We've been asked to bid for a national postal operator's next sorting cells. They need a four-axis delta picking robot that hangs over a belt, picks mixed flat packets off it with a vacuum gripper and lays them square on a tray. Which end leads doesn't matter. Packets weigh up to 3 kg, and the heavy ones are at least 200 mm square. We need a working circle of 1,000 mm, at least 200 mm of height, 3 g with a full packet, 40 packets a minute and 6 N m to turn the tool. The volume is 150 robots a year.

The cell is fixed. Its frame takes three 80 mm square steel posts, welded on 120° apart with their centres 378 mm from the middle. The robot's fixed body has to stay inside a 1,050 mm circle, and the whole thing, with gripper and hangers, under 90 kg. The cell gives us 0.6 bar of vacuum through 16 x 22 hose, 6 mm air tube, and a 220 V cabinet with the servo drives, good for 3.2 kW of motors. The tool face must be ISO 9409-1-40-4-M6, because they have other grippers. The halls are dusty and get wiped down, so drives and wiring need IP54. Packets jam and things get hit: a crash mustn't wreck the robot, and the operator's own technician should have it running again with hand tools. With the power off it must hold its packet up, and someone must be able to free it by hand.

The tender is scored on price and on spares they can buy elsewhere. I want a works cost under 5,500 dollars without the cabinet. We're a small machine builder with a few fitters, and there is money for one costly tool, not several.

**Design reasoning**

**What 3 kg at 3 g asks**

Everything that rides with the packet costs torque. I allow 3 kg for the packet, 2.3 for the gripper, 1.1 for the platform and about 1.5 for half the rods and half the tool's shaft: 7.9 kg. Lifted at 3 g that is 7.9 × 9.81 × 4 = 310 N. Near the rim the platform hangs straight under one elbow, and that arm carries nearly all of it: 310 N × 0.37 m = 115 N m, before the arm and rotor are accelerated.

Each shoulder gets a 1 kW servo of 3.18 N m and a 35:1 planetary reducer: about 104 N m rated, 250 N m peak and 510°/s. The reducer's own output bearings carry the arm, so there is no separate shaft to make. Motor and reducer have catalogue frame sizes, which the tender rewards.

**Reaching the rim inside a 1,050 mm body**

The motors lie along the shoulder axes, 185 mm from the centre. The far corner of a cover is then 472 mm out, a circle of 944 mm. A wider stance of 300 mm would need 1,087 mm.

With upper arms of 375 mm and rods of 850 mm, the platform covers 1,000 mm across from 650 to 900 mm below the shoulders. At the lower rim the opposite arm stands at 84° of its 85°. At the upper rim the near arm rises to 32° of its 35°. The balls skew 36° of 40°.

**Turning the packet without carrying a motor**

A motor and gearbox on the platform would add 1.9 kg there and need power and encoder leads that flex at every pick. I keep them on the base, under a column, and drive the tool through a telescopic shaft, whose platform end carries less than 0.8 kg. The price is two universal joints and a ball spline.

The crosses stand 30 mm above the shoulders and 45 mm above the platform. The cylinder therefore asks 635 to 1,016 mm of the shaft, which gives 627 to 1,058 mm between polyurethane buffers, and 38° of joints that bend to 58°. The two joints are in phase, so the tool turns evenly.

The 200 W motor and 10:1 gearbox give 6 N m, 18 N m at peak. Bent to 38°, the shaft sees 18 / cos 38° = 23 N m; the spline takes 30. The yokes are 7075, turned and then milled. The lower part of the shaft is a carbon tube wound at ±45°, which suits torsion.

**Rods that come off instead of breaking**

Pinned rod ends would pass a crash into the rods. Each end is instead an open cup on a hardened 20 mm ball, lined with acetal and running dry, so no grease drips on the post. Two springs at each end of a pair hold the cups on. Each stretches from 61 to 82.6 mm and pulls 65 N.

A shallow lip past the ball's equator resists forces along the rod. I estimate that it lets go at 1.8 to 2.05 kN. A 20 × 18 carbon tube, at 100 GPa, buckles at π² × 100,000 × 2,700 / 850² = 3.7 kN, so the cup goes first. Aluminium tube of that size would buckle at 2.6 kN and weigh more. The technician snaps the cups back and hooks the springs on.

**A pad for packets of any size**

Separate suction cups lose the vacuum when one misses the packet. A flat foam pad with 32 holes of 18 mm needs no exact aiming, and a 1.2 mm hole behind each throttles those left open. A 200 mm packet, centred, covers 16 holes: 16 × 254 mm² × 0.06 N/mm² = 244 N if the cell's pump keeps up 0.6 bar with the other 16 leaking, against 118 N for 3 kg lifted at 3 g. At 3 g sideways it needs a friction coefficient of 0.41.

The body is a two-chamber extrusion, which gives a roof and sole of 2.5 mm and solid corners for threads at little tooling cost. The pad is symmetric, so half a turn squares up any packet, and the hose never has to follow a full one.

**Where the one costly tool goes**

The drive covers are deep, tapered shells with a pod for the motor's plugs, 450 a year. They get the mould, in ABS with 3 mm walls, parting at the flange. Base, housings and upper arms are sand cast in A356 on cheap patterns, with 1.5° of draft on base and housings, and milled or turned only where something seats. A welded base would need its wiring well, drive seats and gearbox cup built up piece by piece.

Lid, cover plates, bracket and end caps are laser-cut 5052. Small round pieces are turned: acetal where they slide or cover, metal where they carry.

**Leads that stay still, and a hose that can't**

No motor moves, so no motor lead flexes. The base's top is a sealed well under a lid. Each shoulder motor's three leads pass a split grommet into the cover's pod, through a 30 mm hole that also lets the plugs by.

Vacuum hose, air tube and signal lead do move. They start at a bracket on the base and follow the far arm and its rods. The hose crosses shoulder and elbow in one free bow, then slides through a nylon eye under the rod to a rotary elbow on the gripper.

**Holding, freeing and stopping**

Each shoulder motor has a brake of 3.2 N m, or 112 N m at the arm. The load hanging under one elbow asks 7.9 × 9.81 × 0.375 = 29 N m. Three guarded buttons on the lid free one brake each, on a line that the cabinet feeds only while its key locks the drives out. In a power cut that line would be dead, so a 24 V, 2 Ah battery pack, not in the model yet, must come with the robot and wait on a charger beside the cell. With the key turned, the pack's hood is to take the place of the cabinet's on the power connector, feed only the buttons' line and short the motors' windings, so that no drive can move an arm and a freed one sinks slowly. Buffers on base and housing catch each arm beyond its range.

**Order of building**

Housings go under the base, then reducers, motors, stops and arms. The lid is wired on the bench and lifts out with its harness. The tool's drive goes in through the lid and the column over it. The base is bolted to the hangers by six M16 screws. The telescopic shaft is built on the bench and comes off whole by four M5 screws at the top and three at the platform. Platform, rods, springs and gripper follow. A gauge pin zeroes each shoulder and a gauge blade the tool.

**Check against the brief**

- 1,000 mm circle, 200 mm high: met, with 250 mm.
- 3 kg at 3 g: the lift needs 115 N m plus the drive's inertia, against 250 peak. Sideways moves at the rim and the packet's grip are to be tested.
- 40 packets a minute: to be tested, with motor heating.
- 6 N m at the tool: met in short turns, with 18 N m at peak. For longer ones the rated 6 leaves nothing for the joints' friction, which must be measured. Packets laid square: met, within half a turn.
- Fixed body: met, 944 of 1,050 mm. Mass: met by estimate as drawn, 78 of 90 kg with gripper and hangers; clutches and tank must fit in the rest.
- 220 V, 3.2 kW of motors: met, 3 × 1,000 + 200 W. Posts, tool face, hose and air tube: met, 80 mm square at 378 mm, four M6 on a 40 mm circle, 16 x 22 and 6 mm.
- IP54: lid, column and drive covers have gaskets, but the reducers, the tool's gearbox and the cover plates seat metal to metal and need sealant; to be tested.
- Crash: missed for the reducers, as an arm's two rods can load it with 2 × 2,050 × 0.375 = 1,538 N m, against 250 peak, before their cups let go. Between each reducer and its arm there must be a friction clutch that slips above an emergency stop's torque but below the reducer's limit, with a switch that halts the drives until the gauge pin has zeroed the arm again. An emergency stop's torque at the arm and the clutch's room in the hub have yet to be worked out. The release force is an estimate; to be tested. The shock that a blow to the pad's end sends into the tool's gearbox must be calculated too. Refitting needs only hand tools.
- Holding with the power off: met for the arms, 112 against 29 N m; missed for the packet if the cell's vacuum stops too, as nothing on the robot stores it. Ahead of the bracket the vacuum line needs a non-return valve, a tank and a switching valve that stays open without current, and self-closing valves must replace the pad's throttles, which would drain the tank in seconds. A leak test with porous packets has to size the tank and show that these valves stay open under them. The model that follows lacks the vacuum tank with its valves, the arms' clutches and the battery pack, and all three hold up its release.
- Freeing by hand: met from the cabinet's 24 V with the drives locked out, if the buyer confirms that keyed line; missed in a full power cut until the battery pack is added. Three brakes draw 3 × 0.45 = 1.35 A, which 2 Ah feed for over an hour.
- Spares: motors, reducers, bearings and screws are catalogue sizes; castings, covers, ball joints and yokes are ours, a miss unless their drawings go with the bid.
- 150 a year: the processes suit it. Whether a few fitters manage three a week isn't shown until a first build is timed.
- 5,500 dollars: not costed, which must be done before the bid, with clutches, tank and pack. Sand castings, one mould, dry ball joints and three equal arms serve it.

Weak spots: the hose will brush a rod's spools in some positions and bend tightly in a few, so it is a wearing part. Its ties and eye must move until it runs clear. Not every mix of shoulder angles is safe, so the controller must keep the platform inside the cylinder; outside it, parts can touch or a cup can jump off. With a brake freed by hand it can't, and a stop for the sinking platform must be found.

design.py (build123d, millimetres) builds the pieces and their assembly, and ends with product, the parts list, where each made piece names the folder of its shop programs. Its other words: bodies: what moves as one, the first standing still; joins: how the copies of a body hold; joints: a tree, each at 0 in the pose drawn; stops: copies that meet at the end of a range; loops: pins that close a linkage; couples: gears, screws, belts and cables; springs: their two ends; cables: drawn only; order: each copy with the way it comes from, and how far; show: about six seconds of the product at work; stands: false if it is held, hung or bolted down; mounted: what a wall, door or bench holds; yearly: how many are made in a year; spec: the ratings, loads, sizes and flows of such a product; drives: what moves each axis; tools: tool points with their payload; unit: two parts of one bought reducer or screw. Part 1 of 4:

FILE: design.py
"""Four-axis delta picking robot: 1000 mm working circle, 3 kg, telescopic fourth axis, vacuum area gripper."""

import functools
import math

from build123d import *


# ---------------------------------------------------------------- axes and links
SHOULDER_Z = 803  # above the gripper's pad
SHOULDER_R = 185
UPPER_ARM = 375
FOREARM = 850
BALL_SPAN = 86
PLATFORM_R = 55
AZIMUTHS = (210, 330, 90)  # left, right and far arm
POSE = (-5.5, -18, 43)  # shoulder angles, down from level
TOOL_TURN, GRIPPER_TURN = 15, (-160, 20)  # half a turn sets the symmetric pad at any angle, and keeps its elbow on the hose's side
SHOULDER_RANGE = (-35, 85)
CROSS_LIMIT = 58  # where a yoke meets its mate
SECTORS = (0, 120, 240)

# ---------------------------------------------------------------- standard sizes
PITCH = {3: 0.5, 4: 0.7, 5: 0.8, 6: 1, 8: 1.25, 10: 1.5, 16: 2}
CLEAR = {3: 3.4, 4: 4.5, 5: 5.5, 6: 6.6, 8: 9, 16: 17.5}
TAP_DRILL = {3: 2.5, 4: 3.3, 5: 4.2, 6: 5, 8: 6.8, 10: 8.5}
HEAD = {3: 5.5, 4: 7, 5: 8.5, 6: 10, 8: 13, 16: 24}  # ISO 4762
KEY_SIZE = {3: 2.5, 4: 3, 5: 4, 6: 5, 8: 6, 16: 14}
BUTTON_HEAD = {4: (7.6, 2.2), 5: (9.5, 2.75), 6: (10.5, 3.3)}  # ISO 7380
SUNK_HEAD = 2.24  # ISO 10642, times the thread
LEAD_IN = 0.5
DRAFT = 1.5
GLUE_GAP = 0.1
SQUEEZE, GROMMET_SQUEEZE = 0.4, 2  # of rubber plugs, buffers and lip seals; of a split grommet, which has to close on its leads
DOWEL_GRIP = 0.02  # an undersize reamer, where an m6 dowel has to stay put
DOWEL_PLAY = 0.04  # an oversize reamer, where it slips in together with a second dowel or a pilot

# ---------------------------------------------------------------- base: x along an arm, y along its shoulder axis, z from the shoulders
BASE_TOP, BASE_UNDER, BASE_SEAT = 105, 87, 85
LUG_ANGLE, LUG_END, LUG_WIDTH = 14, 327, 92
BOLT_R, BOLT_SPAN, BOLT_SEAT_D, BOLT_SEAT_Z = 305, 48, 33, 89
WING = [(205, -38), (205, 30)], [(276, 120), (276, 143), (-14, 143)]  # before and after the lug
TUB = [(96, 135), (0, 135)]
TUB_BOTTOM, SKIRT_WALL, WELL_WALL = -35, 10, 9.5
FLOOR_UNDER, FLOOR_TOP = 37, 46  # wiring well
CLAMPING_PCD, CLAMPING_D = 170, 6  # holes in the well's floor that hold the casting on the mill, plugged afterwards
CUP_TOP, CUP_UNDER, CUP_D, CUP_BORE, GEARBOX_SEAT_D = 98, 88, 86, 74, 63  # seat of the fourth gearbox
PAD_CENTRE, PAD_SIZE = (198, 88), (144, 92)
HOUSING_SCREWS = [(142, 60), (142, 116), (246, 60), (246, 116)]
HOUSING_DOWELS = [(166, 88), (222, 88)]
HOUSING_DOWEL, COUNTERBORE_M8 = (8, 20), (15, 9)
EYE_AT, EYE_TURN = (193, 50), -35
UPPER_STOP, UPPER_STOP_TILT, NOSE_D = (193, 0, 87), 38, 36  # a buffer's seat; the rising arm meets it at -38 degrees
BUSH_AT, BUSH_HOLE, BUSH_LENGTH = (55, 62), 30, 16  # cable way from the well to a cover: each plug passes beside the other two leads
LEADS = {"power": (8, 52, 61), "encoder": (6, 59.5, 67.5), "brake": (4, 51.5, 70)}  # diameter and place in that way
LID = [(116, 133), (-14, 141)]
LID_T, LID_HOLE, LID_THREAD_DEPTH = 4, 88, 12
LID_SCREWS = [(117, -30), (104, 112)]
SEAL_INSET, SEAL_CORNER_R, SEAL_GROOVE, SEAL_STRIP = 4.5, 17.5, (4, 2), 3  # under the lid, squeezed by a third
CONNECTORS = [(40, -85), (40, 85)]  # heavy-duty, size 10 B: power, encoders
CONNECTOR_CUTOUT, CONNECTOR_SCREWS, CONNECTOR_INSERT = (60, 35), (83, 32), (57, 27, 10)
BUTTONS, BUTTON_HOLE = [(-80, 44), (-59, 59), (-38, 74)], 12.2  # each frees one brake: left, right, far
BATTERY_AT, BATTERY_SCREWS, BATTERY_HOLE = (-88, -8), 56, 8
BOARD_AT, BOARD_SIZE, BOARD_HOLES, BOARD_SPACER = (72, 0), (40, 80, 1.6), (32, 72), (3, 5.5, 10, 4, 6)  # it hangs under the lid
BOARD_ROWS, BOARD_PLUG_X = (-12, 2, 16), 13  # a row for each brake, from its button's plug to its own
BOARD_PLUGS = {"supply": (2, 29), "battery": (-5, -23), "backup": (8, -23)}
BASE_EARTH, EARTH_BOSS_TOP, LID_EARTH, EARTH_THREAD_DEPTH = (55, -118), 57, (-25, -85), 10  # left bare of powder
LUG_T, LUG_LENGTH, EARTH_WASHER_T = 1, 12, 1
BRACKET_AT, BRACKET_TURN = (180, -6), -20  # its outer face, which aims the hose past the hanger's post
BRACKET_T, BRACKET_SPAN, BRACKET_FOOT, BRACKET_HIGH = 3, (-38, 28), 34, 58
BRACKET_SCREWS = [(-24, -24), (-24, 14)]  # from that face
VACUUM_PORT, AIR_PORT, SIGNAL_PORT = (8, 32), (-23, 20), (-23, 44)  # y, and height over the base
COLUMN_D, COLUMN_WALL, COLUMN_TOP = 85, 2, 290
COLUMN_FOOT_D, COLUMN_FOOT_T, COLUMN_PCD = 114, 4, 101
COLUMN_GASKET_T, COLUMN_LIFT = 1.5, 1.2  # free and squeezed
COLUMN_CAP_T, COLUMN_SPIGOT = 4, 3
HANGER_SPAN, HANGER_WIDTH, HANGER_T = (276, 424), 90, 20
POST, POST_WALL, POST_R, POST_LENGTH = 80, 4, 378, 125  # the cell's frame ends at these posts

# ---------------------------------------------------------------- shoulder drive: x toward the centre, y up, z along the axis from the arm's plane
HOUSING_FRONT, HOUSING_BACK = 39, 137
HOUSING_CORNERS, HOUSING_CROWN = [(-77, -80), (76, -80), (76, BASE_SEAT), (-87, BASE_SEAT)], -88
HOUSING_ROOM = [(-69, -55), (-49, -76), (49, -76), (68, -55), (68, 69), (-77, 69)]
REDUCER_SEAT, SEAT_D, SEAT_RISE = 52, 122, 2
COVER_SCREWS = [(-64, -70), (63, -70), (60, 74), (-70, 74)]
BUFFER, BUFFER_STUD = (30, 15), 10  # polyurethane, on an M8 stud
LOWER_STOP, LOWER_STOP_TILT = (37, -70), -19  # a buffer's seat; the sinking arm meets it at 88 degrees
STOP_BLOCK, STOP_HIGH = [(0, -15), (32, 0), (32, 18), (16, 35), (0, 35)], 55  # from that seat
STOP_SCREWS, STOP_DOWEL_AT, STOP_DOWEL = [(8, 11), (8, 27)], (24, 8), (8, 16)
ZERO_PIN_R, ZERO_PIN_D, ZERO_PIN_DEPTH = 63, 6, 8  # a gauge pin through arm and housing sets the arm level
COVER_THREAD_DEPTH, PLATE_THREAD_DEPTH, HOUSING_THREAD_DEPTH = 12, 8, 20
REDUCER_PILOT, REDUCER_FLANGE, REDUCER_PCD = 90, (118, 7), 109  # flange-output planetary, size 90
OUTPUT_FACE, OUTPUT_D, OUTPUT_PCD, OUTPUT_DOWEL = 22, 63, 50, (6, 16)
MOTOR_FACE, SHOULDER_RATIO = 162, 35
# frame, pilot, bolt circle, screw, shaft, shaft length, stator end, brake end, length
SHOULDER_MOTOR = (80, 70, 90, 6, 19, 35, 126, 172, 202)
TOOL_MOTOR = (60, 50, 70, 4, 14, 30, 64, 76, 102)
MOTOR_SOCKETS = {"power": (96, 18), "brake": (140, 10), "encoder": (176, 14)}  # place and diameter
SOCKET_RISE, PLUG_LENGTH, TOOL_PLUG_NOSE, PLUG_GRIP = 14, 34, (12, 5, 7), 0.04
CLAMP_AT, CLAMP_SEAT, CLAMP_ACCESS = 16, 5, 12  # the screw of a gearbox's input hub: from the motor's face, from the slit; its access hole
COVER_PLATE_T, COVER_WINDOW, PLATE_SCREWS = 4, (120, 100), [(0, 77), (0, -82)]  # it shuts the mouth of cover and pod
COVER_GASKET_T, COVER_PAD = 3, (9, 2)  # the pads round the screws set the squeeze, a third
COVER_START = HOUSING_BACK + COVER_PLATE_T + COVER_PAD[1]
COVER_END, COVER_WALL, COVER_FLANGE = 396, 3, 4
COVER_ROOT = [(-77, -66), (75, -66), (76, 81), (-86, 81)], (-85, 84)  # corners; crowns below and above
COVER_TIP = [(-63, -56), (64, -56), (71, 55), (-72, 55)], (-71, 69)
COVER_FACET = (140, 100, 4)  # length, height and depth of the facet on the outer wall
POD_END, POD_NOSE, POD_BULGE = 376, 36, 15
POD_REACH, POD_UNDER, POD_OVER = (190, 186), (-35, -22), (82, 52)  # each at the root and at the end
CHANNEL_R, CHANNEL_DRAFT = 8, 1

# ---------------------------------------------------------------- upper arm: x to the elbow, y up, z toward the hub cap
ARM_ROWS = [  # x, underside, back, half width
    (0, -44, 45, 20), (35, -34, 47, 20), (70, -23, 48, 20), (105, -14, 49, 20), (140, -6, 49, 19), (175, 0, 49, 19), (210, 4, 47, 18),
    (245, 6, 45, 18), (280, 7, 41, 17), (312, 6, 36, 16), (340, 4, 30, 15), (362, -2, 22, 14), (379, -8, 11, 13),
]
ARM_FULLNESS, ARM_WALL, ARM_HOLLOW = 4, 4, (70, 340)
CORE_PRINTS, CORE_PRINT_D, CORE_PLUG_D, PLUG_HOLE_DEPTH = (92, 178, 292), 15, 18, 14
HUB_D, HUB_BACK, HUB_FRONT = 98, -25, 22
HUB_POCKET_D, HUB_POCKET_FLOOR, HUB_WEB, HUB_SEAT_D = 76, 1, -8, 64
TIP_D, STUD_SEAT = 29, 16
HUB_CAP_D, HUB_CAP_T, HUB_CAP_DISH = 84, 6, (56, 1.5)
HUB_WASHER = (6.4, 12, 1.6)  # ISO 7089
HUB_SPACER = (5, 8, 25, 8, 12)  # carries the cap's screw: thread, flats, length, male and female end
ARM_TIES = (118, 160, 195, 220, 245, 268, 311)
TIE_WIDTH, TIE_T = 4.8, 1.2

# ---------------------------------------------------------------- ball joints and rods: from the ball's centre
BALL_D, BALL_FLAT, NECK_D, NECK_BLEND, COLLAR_D, COLLAR_FLATS = 20, 4, 10, 1.5, 20, 17
STUD_SIZE, STUD_THREAD, STUD_RELIEF = 10, 15, (7.7, 1.5)  # the relief's diameter and radius
STUD_LENGTH = BALL_SPAN / 2 - STUD_SEAT
SOCKET_HEAD_D, SOCKET_NECK_D, SOCKET_D, SOCKET_LENGTH, SOCKET_BORE_DEPTH = 29, 20, 24, 76, 32
CUP_SEAT_D, CUP_SEAT_DEPTH, CUP_VENT = 23, 4.5, 6
SOCKET_FLAT, SOCKET_RAMP, SOCKET_BLEND = 17, 45, 6
LINER_PRESS, BALL_PLAY, LINER_DEPTH = 0.08, 0.14, 11  # pressing in closes the play to 0.05
CUP_LAND, CUP_LIP, CUP_FLARE = 0.5, 1, 30  # past the ball's equator: the socket stays on in an emergency stop, and a crash wedges it off
ROD_D, ROD_WALL = 20, 1
PIN_AT, PIN_D, PIN_PRESS, PIN_LENGTH, PIN_CONE_D = 34, 5, 0.03, 50, 8  # the cone stops the pin in its socket
PIN_OFFSET = 6  # toward the other rod, further than a hook reaches back, so that the springs keep the rods from spinning
SPOOL_D, SPOOL_GROOVE, SPOOL_SPAN, SPRING_OFFSET = 11, (7, 2), (12.2, 22.2), 18
CLIP_GROOVE, CLIP_T, CLIP_AT = 4, 0.7, 22.35  # DIN 6799
SPRING_D, SPRING_WIRE, SPRING_COILS, SPRING_FREE = 11, 1.6, 23, 61  # lengths from the middle of one hook's wire to the other's
HOOK_REACH = (SPOOL_GROOVE[0] + SPRING_WIRE) / 2  # past the spool's axis
SPRING_FITTED = BALL_SPAN - 2 * (PIN_OFFSET - HOOK_REACH)  # 65 N a spring, two to a joint; 73 N at the greatest skew
SOCKET_TIE, HOSE_TIE, TUBE_TIES = 46, 260, (200, 420, 620, 720, 755)  # down the far rods
HOSE_GUIDE_Z, HOSE_GUIDE_TURN = 700, 220  # the lowest hose tie is an eye under the rod, where the hose slides clear of socket and springs
HOSE_EYE, HOSE_EYE_OUT = (28, 38, 8), 28  # bore, outside and length; from the rod's axis
SADDLE, SADDLE_TIE_Z = (28, 14, 3), 9.5  # the eye's foot on the rod: long, wide and thick

# ---------------------------------------------------------------- fourth axis: yokes from their cross, platform from its balls
GEARBOX_LENGTH, GEARBOX_PILOT, GEARBOX_PCD, TOOL_RATIO = 78, 40, 52, 10
GEARBOX_SHAFT, GEARBOX_SHOULDER = (14, 30), (17, 5)  # diameter, and how far it stands out
KEY, KEY_DEPTH, KEY_GRIP, HUB_KEYWAY_DEPTH, END_WASHER = (5, 5, 22), 3, 0.02, 2.3, (5.3, 19, 2.5)  # DIN 6885, P9 in the shaft
UPPER_CROSS, LOWER_CROSS = 30, 45  # over the shoulders; over the platform
FORK_D, FORK_LENGTH, EAR_R, FORK_GAP, FORK_THROAT, FORK_FLATS, FORK_ROOT_R = 36, 24, 8, 24, 20, 27, 3
CROSS, CROSS_PIN, LOCK_PIN = 21.9, (8, FORK_D), (5, 41)  # the lock pin passes through the cross pin
BUSH, SMALL_BUSH = (CROSS_PIN[0], 10, 5, 15, 1), (LOCK_PIN[0], 7, 5, 10, 1)  # bore, outside, length, flange, flange thickness
BUSH_PLAY, BUSH_PRESS, SLIP = 0.04, 0.04, 0.02
COUPLING_D, COUPLING_PCD, COUPLING_FACE, COUPLING_T, COUPLING_DOWEL = 64, 52, 34, 10, (5, 12)  # the flanges of drive yoke and hub
DRIVE_HUB_D, DRIVE_SPIGOT, COUPLING_SPREAD = 28, 3, 25  # the screws stand in pairs by the ears, where a driver passes the leaning shaft
SPLINE_HUB, SPLINE_PIN_AT, SPLINE_PIN_D = (26, 43), 35, 5
TUBE_D, TUBE_WALL, TUBE_SEAT, TUBE_SPIGOT, SPIGOT_HOLLOW = 25, 2, 35, 20, (14, 12)
SPLINE_D, SPLINE_END, SPLINE_THREAD = 14.5, 562, (6, 16)  # ball spline, size 15
SPLINE_NUT, NUT_FLANGE, NUT_PCD, NUT_COUNTERBORE = (23, 40), (43, 7), 32, (8, 4.4)
SLEEVE_D, SLEEVE_LENGTH, SLEEVE_REACH = 30, 120, 574  # from the nut's upper face: to the sleeve's end, to the lower cross
SLEEVE_FLANGE_T, SLEEVE_FLOOR, NUT_THREAD_DEPTH = 13, 49, 9
CLOSING_BUFFER, OPENING_BUFFER = (24, 10), (19, 30)  # rings on the spline that end its stroke
GUIDE_D, GUIDE_T, GUIDE_FLATS, GUIDE_GRIP, GUIDE_WASHER = 20.8, 8, 18.4, 0.06, (6.4, 17, 3)  # the flats let the air by
PLATFORM_T, PLATFORM_FLATS, PLATFORM_TIP, PLATFORM_TIP_R, PLATFORM_CORNER_R = 28, 64, 69, 12, 7
BEARING, BEARING_SHOULDER, INNER_RING_D = (25, 42, 9), 37, 29  # 71905, a pair back to back
CAP_D, CAP_T, CAP_PCD, CAP_BORE, CAP_THREAD_DEPTH = 60, 4, 52, 33, 9
CAP_GAP = 0.4  # the cap bears on the outer rings, whatever their width
JOURNAL_TOP, JOURNAL_GAP = 5, 0.5  # the flange's journal ends short of the yoke, so that the screws clamp the inner rings
SPINDLE_PCD, SPINDLE_THREAD_DEPTH, SPINDLE_COUNTERBORE, SPINDLE_DOWEL = 15, 10.5, (9, 5.5), (5, 16)
FLANGE_D, FLANGE_BACK, FLANGE_FACE = 50, -15, -27  # ISO 9409-1-40-4-M6
FLANGE_PCD, FLANGE_RECESS, FLANGE_DOWEL = 40, (25, 6), (6, 10)
ZERO_NOTCH, ZERO_NOTCH_R, ZERO_NOTCH_DEPTH = 4, 24, 2  # a gauge blade in flange and platform sets the tool's zero

# ---------------------------------------------------------------- gripper: from the middle of its top
GRIPPER_TOP, GRIPPER_LENGTH, GRIPPER_WIDTH = -99, 340, 160
GRIPPER_HIGH, FOAM_T = 42, 15
GRIPPER_WALL, GRIPPER_SIDE_WALL = 2.5, 4.5  # roof, sole and middle web; the sides
UPPER_CORNER, LOWER_CORNER, RIB_WIDTH, RIB_T = (14.5, 12), (11, 11), 8, 5  # solid for threads: the corners, wide and high, and a rib under each half of the roof
GRIPPER_RIM, PANELS, PANEL_DEPTH, PANEL_CORNER_R = 9, [(-107, 104), (0, 90), (107, 104)], 2.5, 6  # recessed in each side: middle and length
SPARE_THREADS, SPARE_DEPTH = [(-80, 0), (80, 0), (-50, -72), (-50, 72), (50, -72), (50, 72)], 6  # M6, for other mounts
RIM_SCREW_PITCH, RIM_THREAD_DEPTH = 40, 10  # three M4 on the front, for a sensor's bracket
SPINE_WIDTH, SPINE_T, SPINE_THREAD_DEPTH = 32, 13, 9  # under the roof, so that no thread opens the vacuum chamber
END_CAP_T, GASKET_T, END_SHIM = 5, 1.5, (4.2, 8, 1)  # the shims set the gasket's squeeze, a third
PROFILE_LENGTH = GRIPPER_LENGTH - 2 * (END_CAP_T + END_SHIM[2])
END_SCREWS, END_THREAD_DEPTH = [(y, z) for y in (-73, 73) for z in (-7, -35)], 12
SUCTION_GRID, SUCTION_D, FOAM_HOLE_D = (40, 38, 8, 4), 1.2, 18  # the small holes throttle those that the work leaves open
STEM_D, STEM_FLANGE_D, STEM_FLANGE_T, STEM_ROOT_R, STEM_TIE_Z = 24, 56, 9, 3, 37
STEM_SPIGOT, STEM_THREAD_DEPTH = 3, 22  # an M8 screw from below draws the stem's whole end face onto the foot, with 15 kN
STEM_NOTCH, STEM_NOTCH_R = (6, 1.5), 1  # wide and deep: the side bolt bears in it and clocks the gripper
FOOT_D, FOOT_HIGH, FOOT_PCD, FOOT_BOLT_Z = 40, 18, 32, 13
FOOT_FLOOR, FOOT_DOWEL = 8, (4, 12)
DRAW_SEAT, DRAW_WASHER, DRAW_ACCESS, FOAM_ACCESS = 12.5, (8.4, 16, 1.6), 18, 22  # that screw's seat under the spine, its washer, and its way in through sole and foam
VACUUM_AT, G_HALF, ELBOW_THREAD = (-125, 0), (20.955, 1.814), 10  # G1/2
VACUUM_TAP_DEPTH, VACUUM_DRILL = 17, (19, 21)  # the port cuts the web, and so opens into both chambers
BARB_TURN, BARB_RISE, ELBOW_HIGH, BARB_LENGTH = 60, 40, 36, 38  # the elbow turns freely after its hose
ELBOW_D, ELBOW_HEXAGON = 22, (24, 7)
ELBOW_BORE, ELBOW_SPINDLE, ELBOW_RACE = 14, (17, 22), (19, 12, 16)  # the spindle's diameter and top; its ball race, from and to
SWITCH_AT, VALVE_AT, VALVE_SCREWS, BLOW_AT = (96, -8), (139, 0), 22, (120, 31)
HOSE_D, AIR_D, SIGNAL_D, UNION_NUT = 22, 6, 4, (26, 14)

UP = (Align.CENTER, Align.CENTER, Align.MIN)
DOWN = (Align.CENTER, Align.CENTER, Align.MAX)


# ================================================================ sketches and features that several pieces use
def turned(xy, degrees):
    return tuple(Vector(*xy).rotate(Axis.Z, degrees))[:2]


def threefold(points):
    return [turned(p, a) for a in SECTORS for p in points]


def on_circle(pcd, count, first=0):
    return [turned((pcd / 2, 0), first + 360 * k / count) for k in range(count)]


def on_grid(centre, span):
    return [(centre[0] + i * span[0] / 2, centre[1] + j * span[1] / 2) for i, j in ((-1, -1), (1, -1), (1, 1), (-1, 1))]


def contour(points, plane=Plane.XY, radius=0):
    """A closed outline of straights. A point with a third number is reached by an arc of that radius (positive: clockwise)."""
    with BuildSketch(plane) as sketch:
        with BuildLine():
            for a, b in zip(points, [*points[1:], points[0]]):
                RadiusArc(a[:2], b[:2], b[2]) if len(b) > 2 else Line(a[:2], b[:2])
        make_face()
        if radius:
            fillet(sketch.vertices(), radius)
    face = sketch.sketch.face()
    return face if face.normal_at().dot(plane.z_dir) > 0 else -face


def inset(points, by):
    """The corners of an anticlockwise polygon whose sides have moved inward."""
    corners = []
    for a, b, c in zip([points[-1], *points], points, [*points[1:], points[0]]):
        m, n = ((Vector(*q) - Vector(*p)).normalized().rotate(Axis.Z, 90) for p, q in ((a, b), (b, c)))
        corners.append(tuple(Vector(*b) + (m + n) * (by / (1 + m.dot(n))))[:2])
    return corners


def spin(profile, mode=Mode.ADD):
    """Revolves a half section of (radius, z) about Z."""
    revolve(contour(profile, Plane.XZ), Axis.Z, mode=mode)


def ring(bore, outside, z0, z1):
    spin([(bore / 2, z0), (outside / 2, z0), (outside / 2, z1), (bore / 2, z1)])


def level(z, up=True):
    """A face at that height to drill from; x and y stay the piece's own."""
    return lambda points: [Plane((x, y, z), (1, 0, 0), (0, 0, 1 if up else -1)) for x, y in points]


def sink(places, d, depth, lead_in=0):
    """Flat-bottomed holes that go in against each place's Z."""
    with Locations(*places):
        Cylinder(d / 2, depth, align=DOWN, mode=Mode.SUBTRACT)
        if lead_in:
            Cone(d / 2, d / 2 + lead_in, lead_in, align=DOWN, mode=Mode.SUBTRACT)


def pilot_depth(size, depth):
    return depth + 3 * PITCH[size]


def tap(places, size, depth):
    """Blind threads; the tap drill goes three pitches further."""
    sink(places, size, depth)
    sink(places, TAP_DRILL[size], pilot_depth(size, depth))


def countersink(places, size, depth):
    sink(places, CLEAR[size], depth, (SUNK_HEAD * size - CLEAR[size]) / 2)


def slope(degrees):
    return math.tan(math.radians(degrees))


def rim(part, z):
    """The edges that lie flat at one height."""
    return [e for e in part.edges() if all(abs(e.position_at(u).Z - z) < 0.01 for u in (0, 0.5, 1))]


# ================================================================ base
PLATE_OUTLINE = threefold([*WING[0], *(turned((LUG_END, side * LUG_WIDTH / 2), LUG_ANGLE) for side in (-1, 1)), *WING[1]])
BOLTS = [turned((BOLT_R, side * BOLT_SPAN / 2), LUG_ANGLE) for side in (-1, 1)]
GEARBOX_SCREWS, CLAMPING_HOLES = on_circle(GEARBOX_PCD, 4, 45), on_circle(CLAMPING_PCD, 6, 30)
NOSES = [Plane(Rot(0, 0, a) * Pos(UPPER_STOP) * Rot(0, 180 - UPPER_STOP_TILT, 0)) for a in SECTORS]
BUFFER_THREAD_DEPTH = BUFFER_STUD + 2
BRACKET_THREADS = [tuple(Vector(*BRACKET_AT) + Vector(*turned(p, BRACKET_TURN)))[:2] for p in BRACKET_SCREWS]
BUSH_PLACES = [Plane((*turned((BUSH_AT[0], TUB[0][1]), a), BUSH_AT[1]), turned((1, 0), a), turned((0, 1), a)) for a in SECTORS]


def base_casting(stock):
    """The base as it leaves the sand, with stock on the faces that are milled."""
    top, tub = BASE_TOP + stock, threefold(TUB)
    with BuildPart() as casting:
        plate = inset(PLATE_OUTLINE, -stock * slope(DRAFT))
        extrude(contour(plate, Plane.XY.offset(top), 8 + stock * slope(DRAFT)), BASE_UNDER - top, taper=DRAFT)
        extrude(contour(tub, Plane.XY.offset(BASE_UNDER), 20), TUB_BOTTOM - BASE_UNDER, taper=DRAFT)
        underside = casting.faces().filter_by(Plane.XY).sort_by(Axis.Z)[1]
        fillet(underside.inner_wires()[0].edges(), 3)
        for a in SECTORS:
            pad = contour([turned(p, a) for p in on_grid(PAD_CENTRE, PAD_SIZE)], Plane.XY.offset(BASE_UNDER), 8)
            extrude(pad, BASE_SEAT - stock - BASE_UNDER, taper=10)
        skirt = extrude(contour(inset(tub, SKIRT_WALL), Plane.XY.offset(TUB_BOTTOM), 12), FLOOR_UNDER - TUB_BOTTOM, taper=DRAFT, mode=Mode.PRIVATE)
        add(skirt.fillet(4, rim(skirt, FLOOR_UNDER)), mode=Mode.SUBTRACT)
        mouth = WELL_WALL - stock * slope(DRAFT)
        well = extrude(contour(inset(tub, mouth), Plane.XY.offset(top), 22 - mouth), FLOOR_TOP - top, taper=DRAFT, mode=Mode.PRIVATE)
        add(well.fillet(4, rim(well, FLOOR_TOP)), mode=Mode.SUBTRACT)
        outer, inner = CUP_D / 2, CUP_BORE / 2
        spin([(0, FLOOR_TOP), (outer + 4, FLOOR_TOP), (outer, FLOOR_TOP + 4, 4.2), (outer - 1, CUP_UNDER), (outer - 7, CUP_TOP), (outer - 7.5, CUP_TOP + stock), (0, CUP_TOP + stock)])
        spin([(0, FLOOR_UNDER), (inner + 4, FLOOR_UNDER), (inner, FLOOR_UNDER + 4, 4.2), (inner - 2, CUP_UNDER - 6), (inner - 6, CUP_UNDER - 2, -4.2), (0, CUP_UNDER - 2)], Mode.SUBTRACT)
        with Locations((*BASE_EARTH, FLOOR_TOP - 1)):
            high = EARTH_BOSS_TOP - FLOOR_TOP + 1 + stock / 2
            Cone(7, 7 - high * slope(10), high, align=UP)
        r = NOSE_D / 2
        with Locations(*NOSES):
            noses = Cone(r + 2, r, r, align=DOWN, mode=Mode.PRIVATE)
        add(split(noses, Plane.XY.offset(BASE_UNDER + 1), Keep.BOTTOM, mode=Mode.PRIVATE))
        with Locations(*NOSES):
            Cone(r + 1, r + 3, BUFFER[1], align=UP, mode=Mode.SUBTRACT)
    return casting.part


def seal_line(grow=0):
    """The middle of the lid's seal, or a line so much further out."""
    return contour(inset(threefold(TUB), SEAL_INSET - grow), radius=SEAL_CORNER_R + grow)


def seal_band(width, high):
    with BuildPart() as part:
        extrude(seal_line(width / 2), high)
        extrude(seal_line(-width / 2), high, mode=Mode.SUBTRACT)
    return part.part


def make_base():
    with BuildPart() as base:
        add(base_casting(0))
        top = level(BASE_TOP)
        sink(top(threefold(BOLTS)), CLEAR[16], BASE_TOP - BASE_UNDER)
        sink(level(BASE_SEAT, False)(threefold(BOLTS)), BOLT_SEAT_D, BOLT_SEAT_Z - BASE_SEAT)
        sink(top(threefold(HOUSING_SCREWS)), CLEAR[8], BASE_TOP - BASE_SEAT)
        sink(top(threefold(HOUSING_SCREWS)), *COUNTERBORE_M8)
        sink(level(BASE_SEAT, False)(threefold(HOUSING_DOWELS)), HOUSING_DOWEL[0] + DOWEL_PLAY, BASE_TOP - BASE_SEAT, LEAD_IN)
        sink(top(threefold([EYE_AT])), 8, BASE_TOP - BASE_SEAT)
        tap(top(threefold(LID_SCREWS) + BRACKET_THREADS), 5, LID_THREAD_DEPTH)
        sink(level(CUP_UNDER - 4, False)([(0, 0)]), GEARBOX_SEAT_D, 4)
        sink(level(CUP_TOP)([(0, 0)]), GEARBOX_PILOT, CUP_TOP - CUP_UNDER, LEAD_IN)
        sink(level(CUP_TOP)(GEARBOX_SCREWS), CLEAR[5], CUP_TOP - CUP_UNDER)
        tap(level(EARTH_BOSS_TOP)([BASE_EARTH]), 4, EARTH_THREAD_DEPTH)
        tap(NOSES, 8, BUFFER_THREAD_DEPTH)
        sink(level(FLOOR_TOP)(CLAMPING_HOLES), CLAMPING_D, FLOOR_TOP - FLOOR_UNDER)
        sink(BUSH_PLACES, BUSH_HOLE, BUSH_LENGTH)
        with Locations((0, 0, BASE_TOP - SEAL_GROOVE[1])):
            add(seal_band(*SEAL_GROOVE), mode=Mode.SUBTRACT)
    return base.part


CONNECTOR_HOLES = [p for at in CONNECTORS for p in on_grid(at, CONNECTOR_SCREWS)]
COLUMN_SCREWS = on_circle(COLUMN_PCD, 4, 45)
BATTERY_HOLES = [(BATTERY_AT[0], BATTERY_AT[1] + side * BATTERY_SCREWS / 2) for side in (-1, 1)]
LID_THREADS, BOARD_SCREWS = [*CONNECTOR_HOLES, *COLUMN_SCREWS, *BATTERY_HOLES, LID_EARTH], on_grid(BOARD_AT, BOARD_HOLES)


def make_lid():
    with BuildPart() as lid:
        extrude(contour(threefold(LID), radius=12), LID_T)
        top = level(LID_T)
        sink(top([(0, 0)]), LID_HOLE, LID_T)
        for at in CONNECTORS:
            extrude(contour(on_grid(at, CONNECTOR_CUTOUT), radius=3), LID_T, mode=Mode.SUBTRACT)
        sink(top(threefold(LID_SCREWS)), CLEAR[5], LID_T)
        sink(top(LID_THREADS), 4, LID_T)
        sink(top(BOARD_SCREWS), 3, LID_T)
        sink(top(BUTTONS), BUTTON_HOLE, LID_T)
        sink(top([BATTERY_AT]), BATTERY_HOLE, LID_T)
    return lid.part


PORTS = [(VACUUM_PORT, 20.5), (AIR_PORT, 12.3), (SIGNAL_PORT, 12.3)]


def make_service_bracket():
    t = BRACKET_T
    section = [(-BRACKET_FOOT, 0), (-2 * t, 0), (0, 2 * t, -2 * t), (0, BRACKET_HIGH), (-t, BRACKET_HIGH), (-t, 2 * t), (-2 * t, t, t), (-BRACKET_FOOT, t)]
    with BuildPart() as bracket:
        extrude(contour(section, Plane.XZ.offset(-BRACKET_SPAN[1])), BRACKET_SPAN[1] - BRACKET_SPAN[0])
        sink(level(t)(BRACKET_SCREWS), CLEAR[5], t)
        for (y, z), d in PORTS:
            sink([Plane((0, y, z), z_dir=(1, 0, 0))], d, t)
    return bracket.part


COLUMN_LENGTH = COLUMN_TOP - COLUMN_CAP_T - COLUMN_FOOT_T - COLUMN_LIFT - LID_T - BASE_TOP
COLUMN_BORE = COLUMN_D - 2 * COLUMN_WALL
COLUMN_CAP = [(0, COLUMN_CAP_T), (COLUMN_D / 2 - 3, COLUMN_CAP_T), (COLUMN_D / 2, COLUMN_CAP_T - 3, 3), (COLUMN_D / 2, 0), (COLUMN_BORE / 2 - 0.2, 0), (COLUMN_BORE / 2 - 0.2, LEAD_IN - COLUMN_SPIGOT), (COLUMN_BORE / 2 - 0.2 - LEAD_IN, -COLUMN_SPIGOT), (0, -COLUMN_SPIGOT)]


def make_column_tube():
    with BuildPart() as tube:
        ring(COLUMN_BORE, COLUMN_D, 0, COLUMN_LENGTH)
    return tube.part


def column_ring(bore, thickness):
    with BuildPart() as part:
        ring(bore, COLUMN_FOOT_D, 0, thickness)
        sink(level(thickness)(COLUMN_SCREWS), CLEAR[4], thickness)
    return part.part


def make_column_foot():
    return column_ring(COLUMN_BORE, COLUMN_FOOT_T)


def make_column_gasket():
    return column_ring(LID_HOLE, COLUMN_GASKET_T)


def make_column_cap():
    with BuildPart() as cap:
        spin(COLUMN_CAP)
    return cap.part


HANGER_BOLTS = [(BOLT_R, side * BOLT_SPAN / 2) for side in (-1, 1)]


def make_hanger_plate():
    with BuildPart() as plate:
        extrude(contour(on_grid((sum(HANGER_SPAN) / 2, 0), (HANGER_SPAN[1] - HANGER_SPAN[0], HANGER_WIDTH)), radius=4), HANGER_T)
        sink(level(HANGER_T)(HANGER_BOLTS), CLEAR[16], HANGER_T)
    return plate.part


def make_hanger_post():
    with BuildPart() as post:
        with BuildSketch():
            RectangleRounded(POST, POST, 2 * POST_WALL)
            RectangleRounded(POST - 2 * POST_WALL, POST - 2 * POST_WALL, POST_WALL, mode=Mode.SUBTRACT)
        extrude(amount=POST_LENGTH)
    return post.part


def make_brake_board():
    with BuildPart() as board:
        Box(*BOARD_SIZE, align=UP)
        sink(level(BOARD_SIZE[2])(on_grid((0, 0), BOARD_HOLES)), 3.2, BOARD_SIZE[2])
    return board.part


# ================================================================ shoulder
REDUCER_SCREWS = on_circle(REDUCER_PCD, 8, 22.5)
*BLOCK_SCREWS, BLOCK_DOWEL = (tuple(Vector(*LOWER_STOP) + Vector(*turned(p, LOWER_STOP_TILT)))[:2] for p in (*STOP_SCREWS, STOP_DOWEL_AT))
CABLE_WAY = SHOULDER_R - BUSH_AT[0], BUSH_AT[1]


def barrel(z, corners, crowns, radius):
    """A section with straight flanks, an arched sole and an arched or flat top."""
    a, b, c, d = corners
    with BuildSketch(Plane.XY.offset(z)) as sketch:
        with BuildLine():
            ThreePointArc(a, ((a[0] + b[0]) / 2, crowns[0]), b)
            Line(b, c)
            ThreePointArc(c, ((c[0] + d[0]) / 2, crowns[1]), d) if len(crowns) > 1 else Line(c, d)
            Line(d, a)
        make_face()
        fillet(sketch.vertices(), radius)
    return sketch.sketch.face()


def on_top(points):
    """Places on the housing's top face, from the base's x and y."""
    return [Plane((SHOULDER_R - r, BASE_SEAT, t), (1, 0, 0), (0, 1, 0)) for r, t in points]


def housing_casting(stock):
    """The housing as it leaves the sand: a cup that is drawn along the shoulder axis."""
    grow, back = stock * slope(DRAFT), HOUSING_BACK + stock
    low = inset(HOUSING_CORNERS, -grow)
    corners = [*low[:2], *((x, y + 9) for x, y in low[2:])]
    with BuildPart() as casting:
        extrude(barrel(back, corners, (HOUSING_CROWN - grow,), 8 + grow), HOUSING_FRONT - stock - back, taper=DRAFT)
        split(bisect_by=Plane((0, BASE_SEAT + stock, HOUSING_FRONT), z_dir=(0, 1, -slope(DRAFT) if stock else 0)), keep=Keep.BOTTOM)
        floor = REDUCER_SEAT + SEAT_RISE
        room = extrude(contour(inset(HOUSING_ROOM, -grow), Plane.XY.offset(back), 12 + grow), floor - back, taper=DRAFT, mode=Mode.PRIVATE)
        add(room.fillet(3, rim(room, floor)), mode=Mode.SUBTRACT)
    return casting.part


def make_drive_housing():
    with BuildPart() as housing:
        add(housing_casting(0))
        front = level(HOUSING_FRONT, False)
        sink(level(REDUCER_SEAT + SEAT_RISE)([(0, 0)]), SEAT_D, SEAT_RISE)
        sink(level(REDUCER_SEAT)([(0, 0)]), REDUCER_PILOT, REDUCER_SEAT - HOUSING_FRONT, LEAD_IN)
        sink(front([(0, 0)]), REDUCER_PILOT, 4 * LEAD_IN, 2 * LEAD_IN)
        sink(front(REDUCER_SCREWS), 5, REDUCER_SEAT - HOUSING_FRONT)
        sink(front(BLOCK_SCREWS), 8, REDUCER_SEAT + SEAT_RISE - HOUSING_FRONT + 2)
        sink(front([BLOCK_DOWEL]), STOP_DOWEL[0] - DOWEL_GRIP, STOP_DOWEL[1] / 2, LEAD_IN)
        sink(front([(-ZERO_PIN_R, 0)]), ZERO_PIN_D, ZERO_PIN_DEPTH, LEAD_IN)
        tap(level(HOUSING_BACK)(PLATE_SCREWS), 4, PLATE_THREAD_DEPTH)
        tap(level(HOUSING_BACK)(COVER_SCREWS), 5, COVER_THREAD_DEPTH)
        sink(on_top(HOUSING_SCREWS), 8, HOUSING_THREAD_DEPTH)
        sink(on_top(HOUSING_DOWELS), HOUSING_DOWEL[0] - DOWEL_GRIP, HOUSING_DOWEL[1] / 2, LEAD_IN)
    return housing.part


def cover_shell(wall):
    """The outside of a cover (wall 0) or the room in it: a tapered body and the pod for the motor's plugs."""
    root, end = COVER_START, COVER_END - wall
    with BuildPart() as body:
        loft([barrel(z, inset(corners, wall), (crowns[0] + wall, crowns[1] - wall), 9 - wall) for z, (corners, crowns) in ((root, COVER_ROOT), (end, COVER_TIP))], ruled=True)
        fillet(rim(body, end), 6 - wall)
        length, high, deep = COVER_FACET
        (x0, y0), (x1, y1) = COVER_ROOT[0][0], COVER_ROOT[0][3]
        share = length / (COVER_END - root)
        a = Vector(x1 + deep + wall, y1, root)
        b = Vector(x1 + (x0 - x1) * high / (y1 - y0) + wall, y1 - high, root)
        c = Vector(x1 + (COVER_TIP[0][3][0] - x1) * share + wall, y1 + (COVER_TIP[0][3][1] - y1) * share, root + length)
        split(bisect_by=Plane(a, z_dir=(b - a).cross(c - a)), keep=Keep.BOTTOM)
    with BuildPart() as pod:
        plans = []
        for heights, back in (((POD_UNDER[0] + wall, POD_UNDER[1] + wall), POD_BULGE), ([(u + o) / 2 for u, o in zip(POD_UNDER, POD_OVER)], 0), ((POD_OVER[0] - wall, POD_OVER[1] - wall), POD_BULGE)):
            plane = Plane((0, heights[0], root), (1, 0, 0), (0, root - POD_END, heights[1] - heights[0]))
            x0, x1, nose = POD_REACH[0] - back - wall, POD_REACH[1] - back - wall, POD_NOSE - wall
            far = (POD_END - root - wall - back / 4) * math.hypot(1, (heights[1] - heights[0]) / (POD_END - root))
            plans.append(contour([(50, -20), (x0, -20), (x1, far - nose), (x1 - nose, far, -nose), (50, far)], plane))
        loft(plans)
        fillet([e for f in pod.faces().filter_by(GeomType.PLANE) if abs(f.normal_at().Y) > 0.9 for e in f.edges() if e.center().X > 60 and e.center().Z > root], 6 - wall)
        split(bisect_by=Plane.XY.offset(root), keep=Keep.TOP)
    with BuildPart() as channel:  # for the driver, over each screw
        for z in (0, (COVER_END - root) / 2, COVER_END - root + 10):
            with BuildSketch(Plane.XY.offset(z)):
                Circle(CHANNEL_R + wall + z * slope(CHANNEL_DRAFT))
        loft()
    with BuildPart() as shell:
        add([body.part, pod.part])
        with Locations(*level(root + (COVER_FLANGE if not wall else -1))(COVER_SCREWS)):
            add(channel.part, mode=Mode.SUBTRACT)
    return shell.part


def cover_outside():
    corners = inset([*HOUSING_CORNERS[:2], *((x, y - 1) for x, y in HOUSING_CORNERS[2:])], -0.5)
    with BuildPart() as outside:
        add(cover_shell(0))
        extrude(barrel(COVER_START, corners, (HOUSING_CROWN + 1,), 8), COVER_FLANGE, taper=1)
        with Locations(*level(COVER_START)(COVER_SCREWS)):
            Cone(COVER_PAD[0] / 2 - COVER_PAD[1] * slope(3), COVER_PAD[0] / 2, COVER_PAD[1], align=DOWN)
        sink(level(COVER_START + COVER_FLANGE)(COVER_SCREWS), CLEAR[5], COVER_FLANGE + COVER_PAD[1])
    return outside.part


def make_drive_cover():
    with BuildPart() as cover:
        add(cover_outside())
        add(cover_shell(COVER_WALL), mode=Mode.SUBTRACT)
    return cover.part


def cover_sheet(thickness, screw_hole, cable_hole):
    """It spans the housing's back and the mouth of the pod."""
    a, b, _, d = HOUSING_CORNERS
    top, under, side = BASE_SEAT - 1, POD_UNDER[0] - 1, POD_REACH[0] - POD_BULGE + 1
    with BuildPart() as sheet:
        with BuildSketch() as plan:
            with BuildLine():
                ThreePointArc(a, ((a[0] + b[0]) / 2, HOUSING_CROWN), b)
                Polyline(b, (b[0], under), (side, under))
                ThreePointArc((side, under), (side + POD_BULGE, (top + under) / 2), (side, top))
                Polyline((side, top), (d[0], top), a)
            make_face()
            fillet(plan.vertices(), 6)
            RectangleRounded(*COVER_WINDOW, 8, mode=Mode.SUBTRACT)
        extrude(amount=thickness)
        sink(level(thickness)(COVER_SCREWS), screw_hole, thickness)
        sink(level(thickness)([CABLE_WAY]), cable_hole, thickness)
    return sheet.part


def make_cover_plate():
    with BuildPart() as plate:
        add(cover_sheet(COVER_PLATE_T, CLEAR[5], BUSH_HOLE))
        countersink(level(COVER_PLATE_T)(PLATE_SCREWS), 4, COVER_PLATE_T)
    return plate.part


COVER_GASKET_HOLES = COVER_PAD[0] + 1, BUSH_HOLE + 4.5


def make_cover_gasket():
    return cover_sheet(COVER_GASKET_T, *COVER_GASKET_HOLES)


BLOCK_SEAT = Plane((0, 0, STOP_HIGH - HOUSING_FRONT), z_dir=(-1, 0, 0))  # in the arm's plane


def make_stop_block():
    with BuildPart() as block:
        extrude(contour(STOP_BLOCK, radius=2), STOP_HIGH)
        sink(level(STOP_HIGH)(STOP_SCREWS), CLEAR[8], STOP_HIGH)
        sink(level(STOP_HIGH)([STOP_DOWEL_AT]), STOP_DOWEL[0], STOP_DOWEL[1] / 2 + 1, LEAD_IN)
        tap([BLOCK_SEAT], 8, BUFFER_THREAD_DEPTH)
    return block.part


# ================================================================ upper arm
HUB_DOWEL, *HUB_SCREWS = on_circle(OUTPUT_PCD, 8)


def arm_row(x):
    a, b = next(pair for pair in zip(ARM_ROWS, ARM_ROWS[1:]) if pair[1][0] >= x)
    return [u + (v - u) * (x - a[0]) / (b[0] - a[0]) for u, v in zip(a, b)]


def arm_section(row, grow=0):
    """A full oval, between an ellipse and a rectangle."""
    x, under, back, half = row
    power = lambda v: math.copysign(abs(v) ** (2 / ARM_FULLNESS), v)
    ways = [(math.cos(math.radians(a)), math.sin(math.radians(a))) for q in range(0, 360, 90) for a in (q + 3, q + 20, q + 45, q + 70, q + 87)]
    with BuildSketch(Plane.YZ.offset(x)) as sketch:
        with BuildLine():
            points = [((under + back) / 2 + ((back - under) / 2 + grow) * power(c), (half + grow) * power(s)) for c, s in ways]
            Spline(*points[7:], *points[:7], periodic=True)
        make_face()
    return sketch.sketch.face()


@functools.cache
def arm_beam():
    with BuildPart() as beam:
        loft([arm_section(row) for row in ARM_ROWS])
    return beam.part


def core_places():
    return [Plane((x, arm_row(x)[2], 0), (1, 0, 0), (0, 1, 0)) for x in CORE_PRINTS]


def plug_places():
    return [place.offset(4) for place in core_places()]


@functools.cache
def arm_hollow():
    with BuildPart() as hollow:
        loft([arm_section(row, -ARM_WALL) for row in ARM_ROWS if ARM_HOLLOW[0] <= row[0] <= ARM_HOLLOW[1]], ruled=True)
    return hollow.part


def arm_casting(stock):
    """The arm's outside as it leaves the sand; it parts at z = 0."""
    r, pocket, tip, lean = HUB_D / 2, HUB_POCKET_D / 2, TIP_D / 2, slope(2)
    back, front, seat = HUB_BACK - stock, HUB_FRONT + stock, STUD_SEAT + stock
    with BuildPart() as casting:
        add(arm_beam())
        spin([(0, back), (r + back * lean, back), (r, 0), (r - front * lean, front), (0, front)])
        floor = HUB_POCKET_FLOOR
        spin([(0, floor), (pocket - 5, floor), (pocket - 1, floor + 4, -4.2), (pocket + stock * lean, front), (0, front)], Mode.SUBTRACT)
        with Locations((UPPER_ARM, 0, 0)):
            Cone(tip, tip - seat * lean, seat, align=UP)
            Cone(tip - seat * lean, tip, seat, align=DOWN)
    return casting.part


def make_upper_arm():
    with BuildPart() as arm:
        add(arm_casting(0))
        add(arm_hollow(), mode=Mode.SUBTRACT)
        web, thick = level(HUB_WEB), HUB_WEB + OUTPUT_FACE
        sink(level(HUB_POCKET_FLOOR)([(0, 0)]), HUB_SEAT_D, HUB_POCKET_FLOOR - HUB_WEB)
        sink(level(HUB_BACK, False)([(0, 0)]), OUTPUT_D, -HUB_BACK - OUTPUT_FACE, LEAD_IN)
        sink(web(HUB_SCREWS), CLEAR[6], thick)
        sink(level(-OUTPUT_FACE, False)([HUB_DOWEL]), OUTPUT_DOWEL[0] + DOWEL_PLAY, thick, LEAD_IN)
        sink(level(HUB_FRONT)([(ZERO_PIN_R, 0)]), ZERO_PIN_D, HUB_FRONT - HUB_BACK)
        sink(web([(0, 0)]), 5, thick)
        sink(level(STUD_SEAT)([(UPPER_ARM, 0)]), STUD_SIZE, 2 * STUD_SEAT)
        sink(plug_places(), CORE_PLUG_D, PLUG_HOLE_DEPTH)
    return arm.part


HUB_CAP_R, HUB_CAP_BACK = HUB_POCKET_D / 2 - 1.5, HUB_WEB + HUB_SPACER[2] - HUB_FRONT  # its spigot
HUB_CAP = [(CLEAR[5] / 2, HUB_CAP_T), (HUB_CAP_D / 2 - 4, HUB_CAP_T), (HUB_CAP_D / 2, HUB_CAP_T - 4, 4), (HUB_CAP_D / 2, 0), (HUB_CAP_R, 0), (HUB_CAP_R, HUB_CAP_BACK + 1), (HUB_CAP_R - 1, HUB_CAP_BACK), (CLEAR[5] / 2, HUB_CAP_BACK)]


def make_hub_cap():
    with BuildPart() as cap:
        spin(HUB_CAP)
        sink(level(HUB_CAP_T)([(0, 0)]), *HUB_CAP_DISH)
    return cap.part


# ================================================================ ball joints and rods
def ball_on_neck(ball, neck, blend, side):
    """Half section of a ball from its pole, over its equator, blending into a neck that runs toward side (+1 or -1) of z."""
    r, share = neck / 2 + blend, ball / (ball + 2 * blend)
    z = side * math.sqrt((ball / 2 + blend) ** 2 - r**2)
    return [(0, -side * ball / 2), (r * share, z * share, -side * ball / 2), (neck / 2, z, side * blend)]


COLLAR_Z, BALL_TOP = STUD_LENGTH - 6, math.sqrt(BALL_D**2 - BALL_FLAT**2) / 2
RELIEF_Z, RELIEF_R = -STUD_LENGTH - STUD_RELIEF[1], STUD_RELIEF[0] / 2 + STUD_RELIEF[1]  # the centre of its arc
THREAD_START, STUD_END = RELIEF_Z - math.sqrt(STUD_RELIEF[1] ** 2 - (RELIEF_R - STUD_SIZE / 2) ** 2), -STUD_LENGTH - STUD_THREAD

STUD = [
    (0, BALL_TOP), (BALL_FLAT / 2, BALL_TOP), *ball_on_neck(BALL_D, NECK_D, NECK_BLEND, -1)[1:], (NECK_D / 2, -14), (COLLAR_D / 2, -COLLAR_Z), (COLLAR_D / 2, -STUD_LENGTH), (RELIEF_R, -STUD_LENGTH),
    (STUD_SIZE / 2, THREAD_START, -STUD_RELIEF[1]), (STUD_SIZE / 2, STUD_END + 1), (STUD_SIZE / 2 - 1, STUD_END), (0, STUD_END),
]


def make_ball_stud():
    with BuildPart() as stud:
        spin(STUD)
        with Locations(*[(side * (COLLAR_FLATS / 2 + 2), 0, -STUD_LENGTH) for side in (-1, 1)]):
            Box(4, COLLAR_D, 12, align=UP, mode=Mode.SUBTRACT)
    return stud.part


SOCKET = [*ball_on_neck(SOCKET_HEAD_D, SOCKET_NECK_D, 4, 1), (SOCKET_NECK_D / 2, 16), (SOCKET_D / 2, 28), (SOCKET_D / 2, SOCKET_LENGTH - 1), (SOCKET_D / 2 - 1, SOCKET_LENGTH), (0, SOCKET_LENGTH)]
CUP_APEX = CUP_SEAT_DEPTH + CUP_SEAT_D / 2
ROD_START = SOCKET_LENGTH - SOCKET_BORE_DEPTH + 2
PIN_PLACE = Plane((PIN_OFFSET, SOCKET_D / 2, PIN_AT), z_dir=(0, 1, 0))


def make_socket():
    """The rod runs along z; the cup opens toward +x."""
    r, wide = CUP_SEAT_D / 2, SOCKET_HEAD_D
    with BuildPart() as socket:
        spin(SOCKET)
        sink(level(SOCKET_LENGTH)([(0, 0)]), ROD_D + GLUE_GAP, SOCKET_BORE_DEPTH, LEAD_IN)
        flat = contour([(0, -wide), (wide, -wide), (wide, SOCKET_FLAT + wide / slope(SOCKET_RAMP)), (0, SOCKET_FLAT)], Plane.XZ)
        cut = extrude(flat, wide, both=True, mode=Mode.PRIVATE)
        add(cut.fillet(SOCKET_BLEND, [e for e in rim(cut, SOCKET_FLAT) if e.center().X < 1]), mode=Mode.SUBTRACT)
        cup = [(0, 0), (0, r), (-CUP_SEAT_DEPTH, r), (CUP_VENT / 2 - CUP_APEX, CUP_VENT / 2), (-wide, CUP_VENT / 2), (-wide, 0)]
        revolve(contour(cup), Axis.X, mode=Mode.SUBTRACT)
        sink([PIN_PLACE], PIN_D, SOCKET_D, (PIN_CONE_D - PIN_D) / 2)
    return socket.part


LINER_R, LINER_BALL = (CUP_SEAT_D + LINER_PRESS) / 2, (BALL_D + BALL_PLAY) / 2
LINER_POLE, LINER_MOUTH = -math.sqrt(LINER_BALL**2 - CUP_VENT**2 / 4), LINER_BALL + (CUP_LIP - CUP_LAND) * slope(CUP_FLARE)
LINER = [
    (CUP_VENT / 2, LINER_POLE), (LINER_BALL, 0, -LINER_BALL), (LINER_BALL, CUP_LAND), (LINER_MOUTH, CUP_LIP), (LINER_R, CUP_LIP),
    (LINER_R, LINER_R - CUP_APEX), (CUP_APEX - LINER_DEPTH, -LINER_DEPTH), (CUP_VENT / 2, -LINER_DEPTH),
]


def make_liner():
    with BuildPart() as liner:
        spin(LINER)
    return liner.part


def plain_pin(d, length):
    """The half section of a chamfered pin, from its middle."""
    r, end = d / 2, length / 2
    return [(0, -end), (r - LEAD_IN, -end), (r, LEAD_IN - end), (r, end - LEAD_IN), (r - LEAD_IN, end), (0, end)]


def clip_span(at):
    return at - 0.05, at + CLIP_T + 0.05


def clip_grooves(at):
    for side in (-1, 1):
        near, far = (side * z for z in clip_span(at))
        spin([(CLIP_GROOVE / 2, near), (CLIP_GROOVE, near), (CLIP_GROOVE, far), (CLIP_GROOVE / 2, far)], Mode.SUBTRACT)


PIN_R = (PIN_D + PIN_PRESS) / 2
PIN_CONE = [(PIN_R, (SOCKET_D - PIN_CONE_D) / 2 + PIN_R), (PIN_CONE_D / 2, SOCKET_D / 2), (PIN_R, SOCKET_D / 2)]


def make_spring_pin():
    shank = plain_pin(2 * PIN_R, PIN_LENGTH)
    with BuildPart() as pin:
        spin([*shank[:3], *PIN_CONE, *shank[3:]])
        clip_grooves(CLIP_AT)
    return pin.part


SPOOL_BORE = PIN_D + 0.2


def make_spool():
    near, far = SPRING_OFFSET - SPOOL_GROOVE[1] / 2, SPRING_OFFSET + SPOOL_GROOVE[1] / 2
    with BuildPart() as spool:
        ring(SPOOL_BORE, SPOOL_D, *SPOOL_SPAN)
        spin([(SPOOL_GROOVE[0] / 2, near), (SPOOL_D, near), (SPOOL_D, far), (SPOOL_GROOVE[0] / 2, far)], Mode.SUBTRACT)
    return spool.part


def make_spring():
    with BuildPart() as spring:
        ring(SPRING_D - 2 * SPRING_WIRE, SPRING_D, 0, SPRING_FITTED)
    return spring.part


def make_hose_guide():
    """The rod runs along z. The eye's bore is fully rounded, so that the hose may lean in it."""
    (bore, outside, length), (long, wide, thick) = HOSE_EYE, SADDLE
    mouth, half = (bore + length) / 2, length / 2
    with BuildPart() as eye:
        spin([(outside / 2, -half), (outside / 2, half), (mouth, half), (bore / 2, 0, -half), (mouth, -half, -half)])
    with BuildPart() as guide:
        with BuildSketch():
            with Locations((thick, 0)):
                Circle(ROD_D / 2)
            Rectangle(ROD_D, wide, align=(Align.MIN, Align.CENTER), mode=Mode.INTERSECT)
        extrude(amount=long / 2, both=True)
        with Locations((HOSE_EYE_OUT, 0, 0)):
            add(eye.part)
        Cylinder(ROD_D / 2, long, mode=Mode.SUBTRACT)
    return guide.part


# ================================================================ telescopic shaft
EAR_PLACE = Plane.YZ.offset(FORK_D / 2)


def fork(hub, bush):
    """A yoke whose ears lie on the x axis; hub: the rest of its half section, from the fork's back."""
    with BuildPart() as yoke:
        spin([(0, -EAR_R), (FORK_D / 2, -EAR_R), (FORK_D / 2, FORK_LENGTH), *hub])
        far, r = FORK_D, FORK_ROOT_R
        for side in (-1, 1):
            cheek = [(0, -EAR_R), (EAR_R, 0, -EAR_R), (EAR_R, FORK_FLATS - r), (EAR_R + r, FORK_FLATS, r), (far, FORK_FLATS), (far, -far), (0, -far)]
            extrude(contour(cheek, Plane((0, 0, 0), (0, side, 0), (side, 0, 0))), far, both=True, mode=Mode.SUBTRACT)
        extrude(contour(on_grid((0, 0), (FORK_GAP, 2 * FORK_THROAT)), Plane.XZ, r), far, both=True, mode=Mode.SUBTRACT)
        sink([EAR_PLACE], bush[1], FORK_D)
    return yoke.part


def rim_of(d, z0, z1):
    """A flange's rim with both edges broken, in a half section that runs up."""
    r, c = d / 2, LEAD_IN
    return [(r - c, z0), (r, z0 + c), (r, z1 - c), (r - c, z1)]


COUPLING_SCREWS, COUPLING_PIN = [turned((COUPLING_PCD / 2, 0), ear + side * COUPLING_SPREAD) for ear in (0, 180) for side in (-1, 1)], (0, COUPLING_PCD / 2)
DRIVE_FLANGE = [(FORK_D / 2, FORK_FLATS), *rim_of(COUPLING_D, FORK_FLATS, COUPLING_FACE), (0, COUPLING_FACE)]
DRIVE_RECESS = DRIVE_SPIGOT + 0.5


def make_drive_yoke():
    face, thick = level(COUPLING_FACE), COUPLING_FACE - FORK_FLATS
    with BuildPart() as yoke:
        add(fork(DRIVE_FLANGE, BUSH))
        sink(face([(0, 0)]), DRIVE_HUB_D, DRIVE_RECESS, LEAD_IN)
        sink(face(COUPLING_SCREWS), CLEAR[5], thick)
        sink(face([COUPLING_PIN]), COUPLING_DOWEL[0], thick, LEAD_IN)
    return yoke.part


HUB_TOP, HUB_FOOT = CUP_TOP - UPPER_CROSS - GEARBOX_SHOULDER[1], COUPLING_FACE - DRIVE_SPIGOT
WASHER_SEAT, WASHER_ROOM = CUP_TOP - UPPER_CROSS - GEARBOX_SHAFT[1] - 0.5, END_WASHER[1] + 1  # the washer draws the hub against the shaft's shoulder
KEYWAY_TOP, HUB_SPIGOT_R = GEARBOX_SHAFT[0] / 2 + HUB_KEYWAY_DEPTH, (DRIVE_HUB_D - SLIP) / 2
DRIVE_HUB = [
    (0, HUB_FOOT), (HUB_SPIGOT_R - LEAD_IN, HUB_FOOT), (HUB_SPIGOT_R, HUB_FOOT + LEAD_IN), (HUB_SPIGOT_R, COUPLING_FACE), *rim_of(COUPLING_D, COUPLING_FACE, COUPLING_FACE + COUPLING_T),
    (DRIVE_HUB_D / 2, COUPLING_FACE + COUPLING_T), (DRIVE_HUB_D / 2, HUB_TOP - LEAD_IN), (DRIVE_HUB_D / 2 - LEAD_IN, HUB_TOP), (0, HUB_TOP),
]
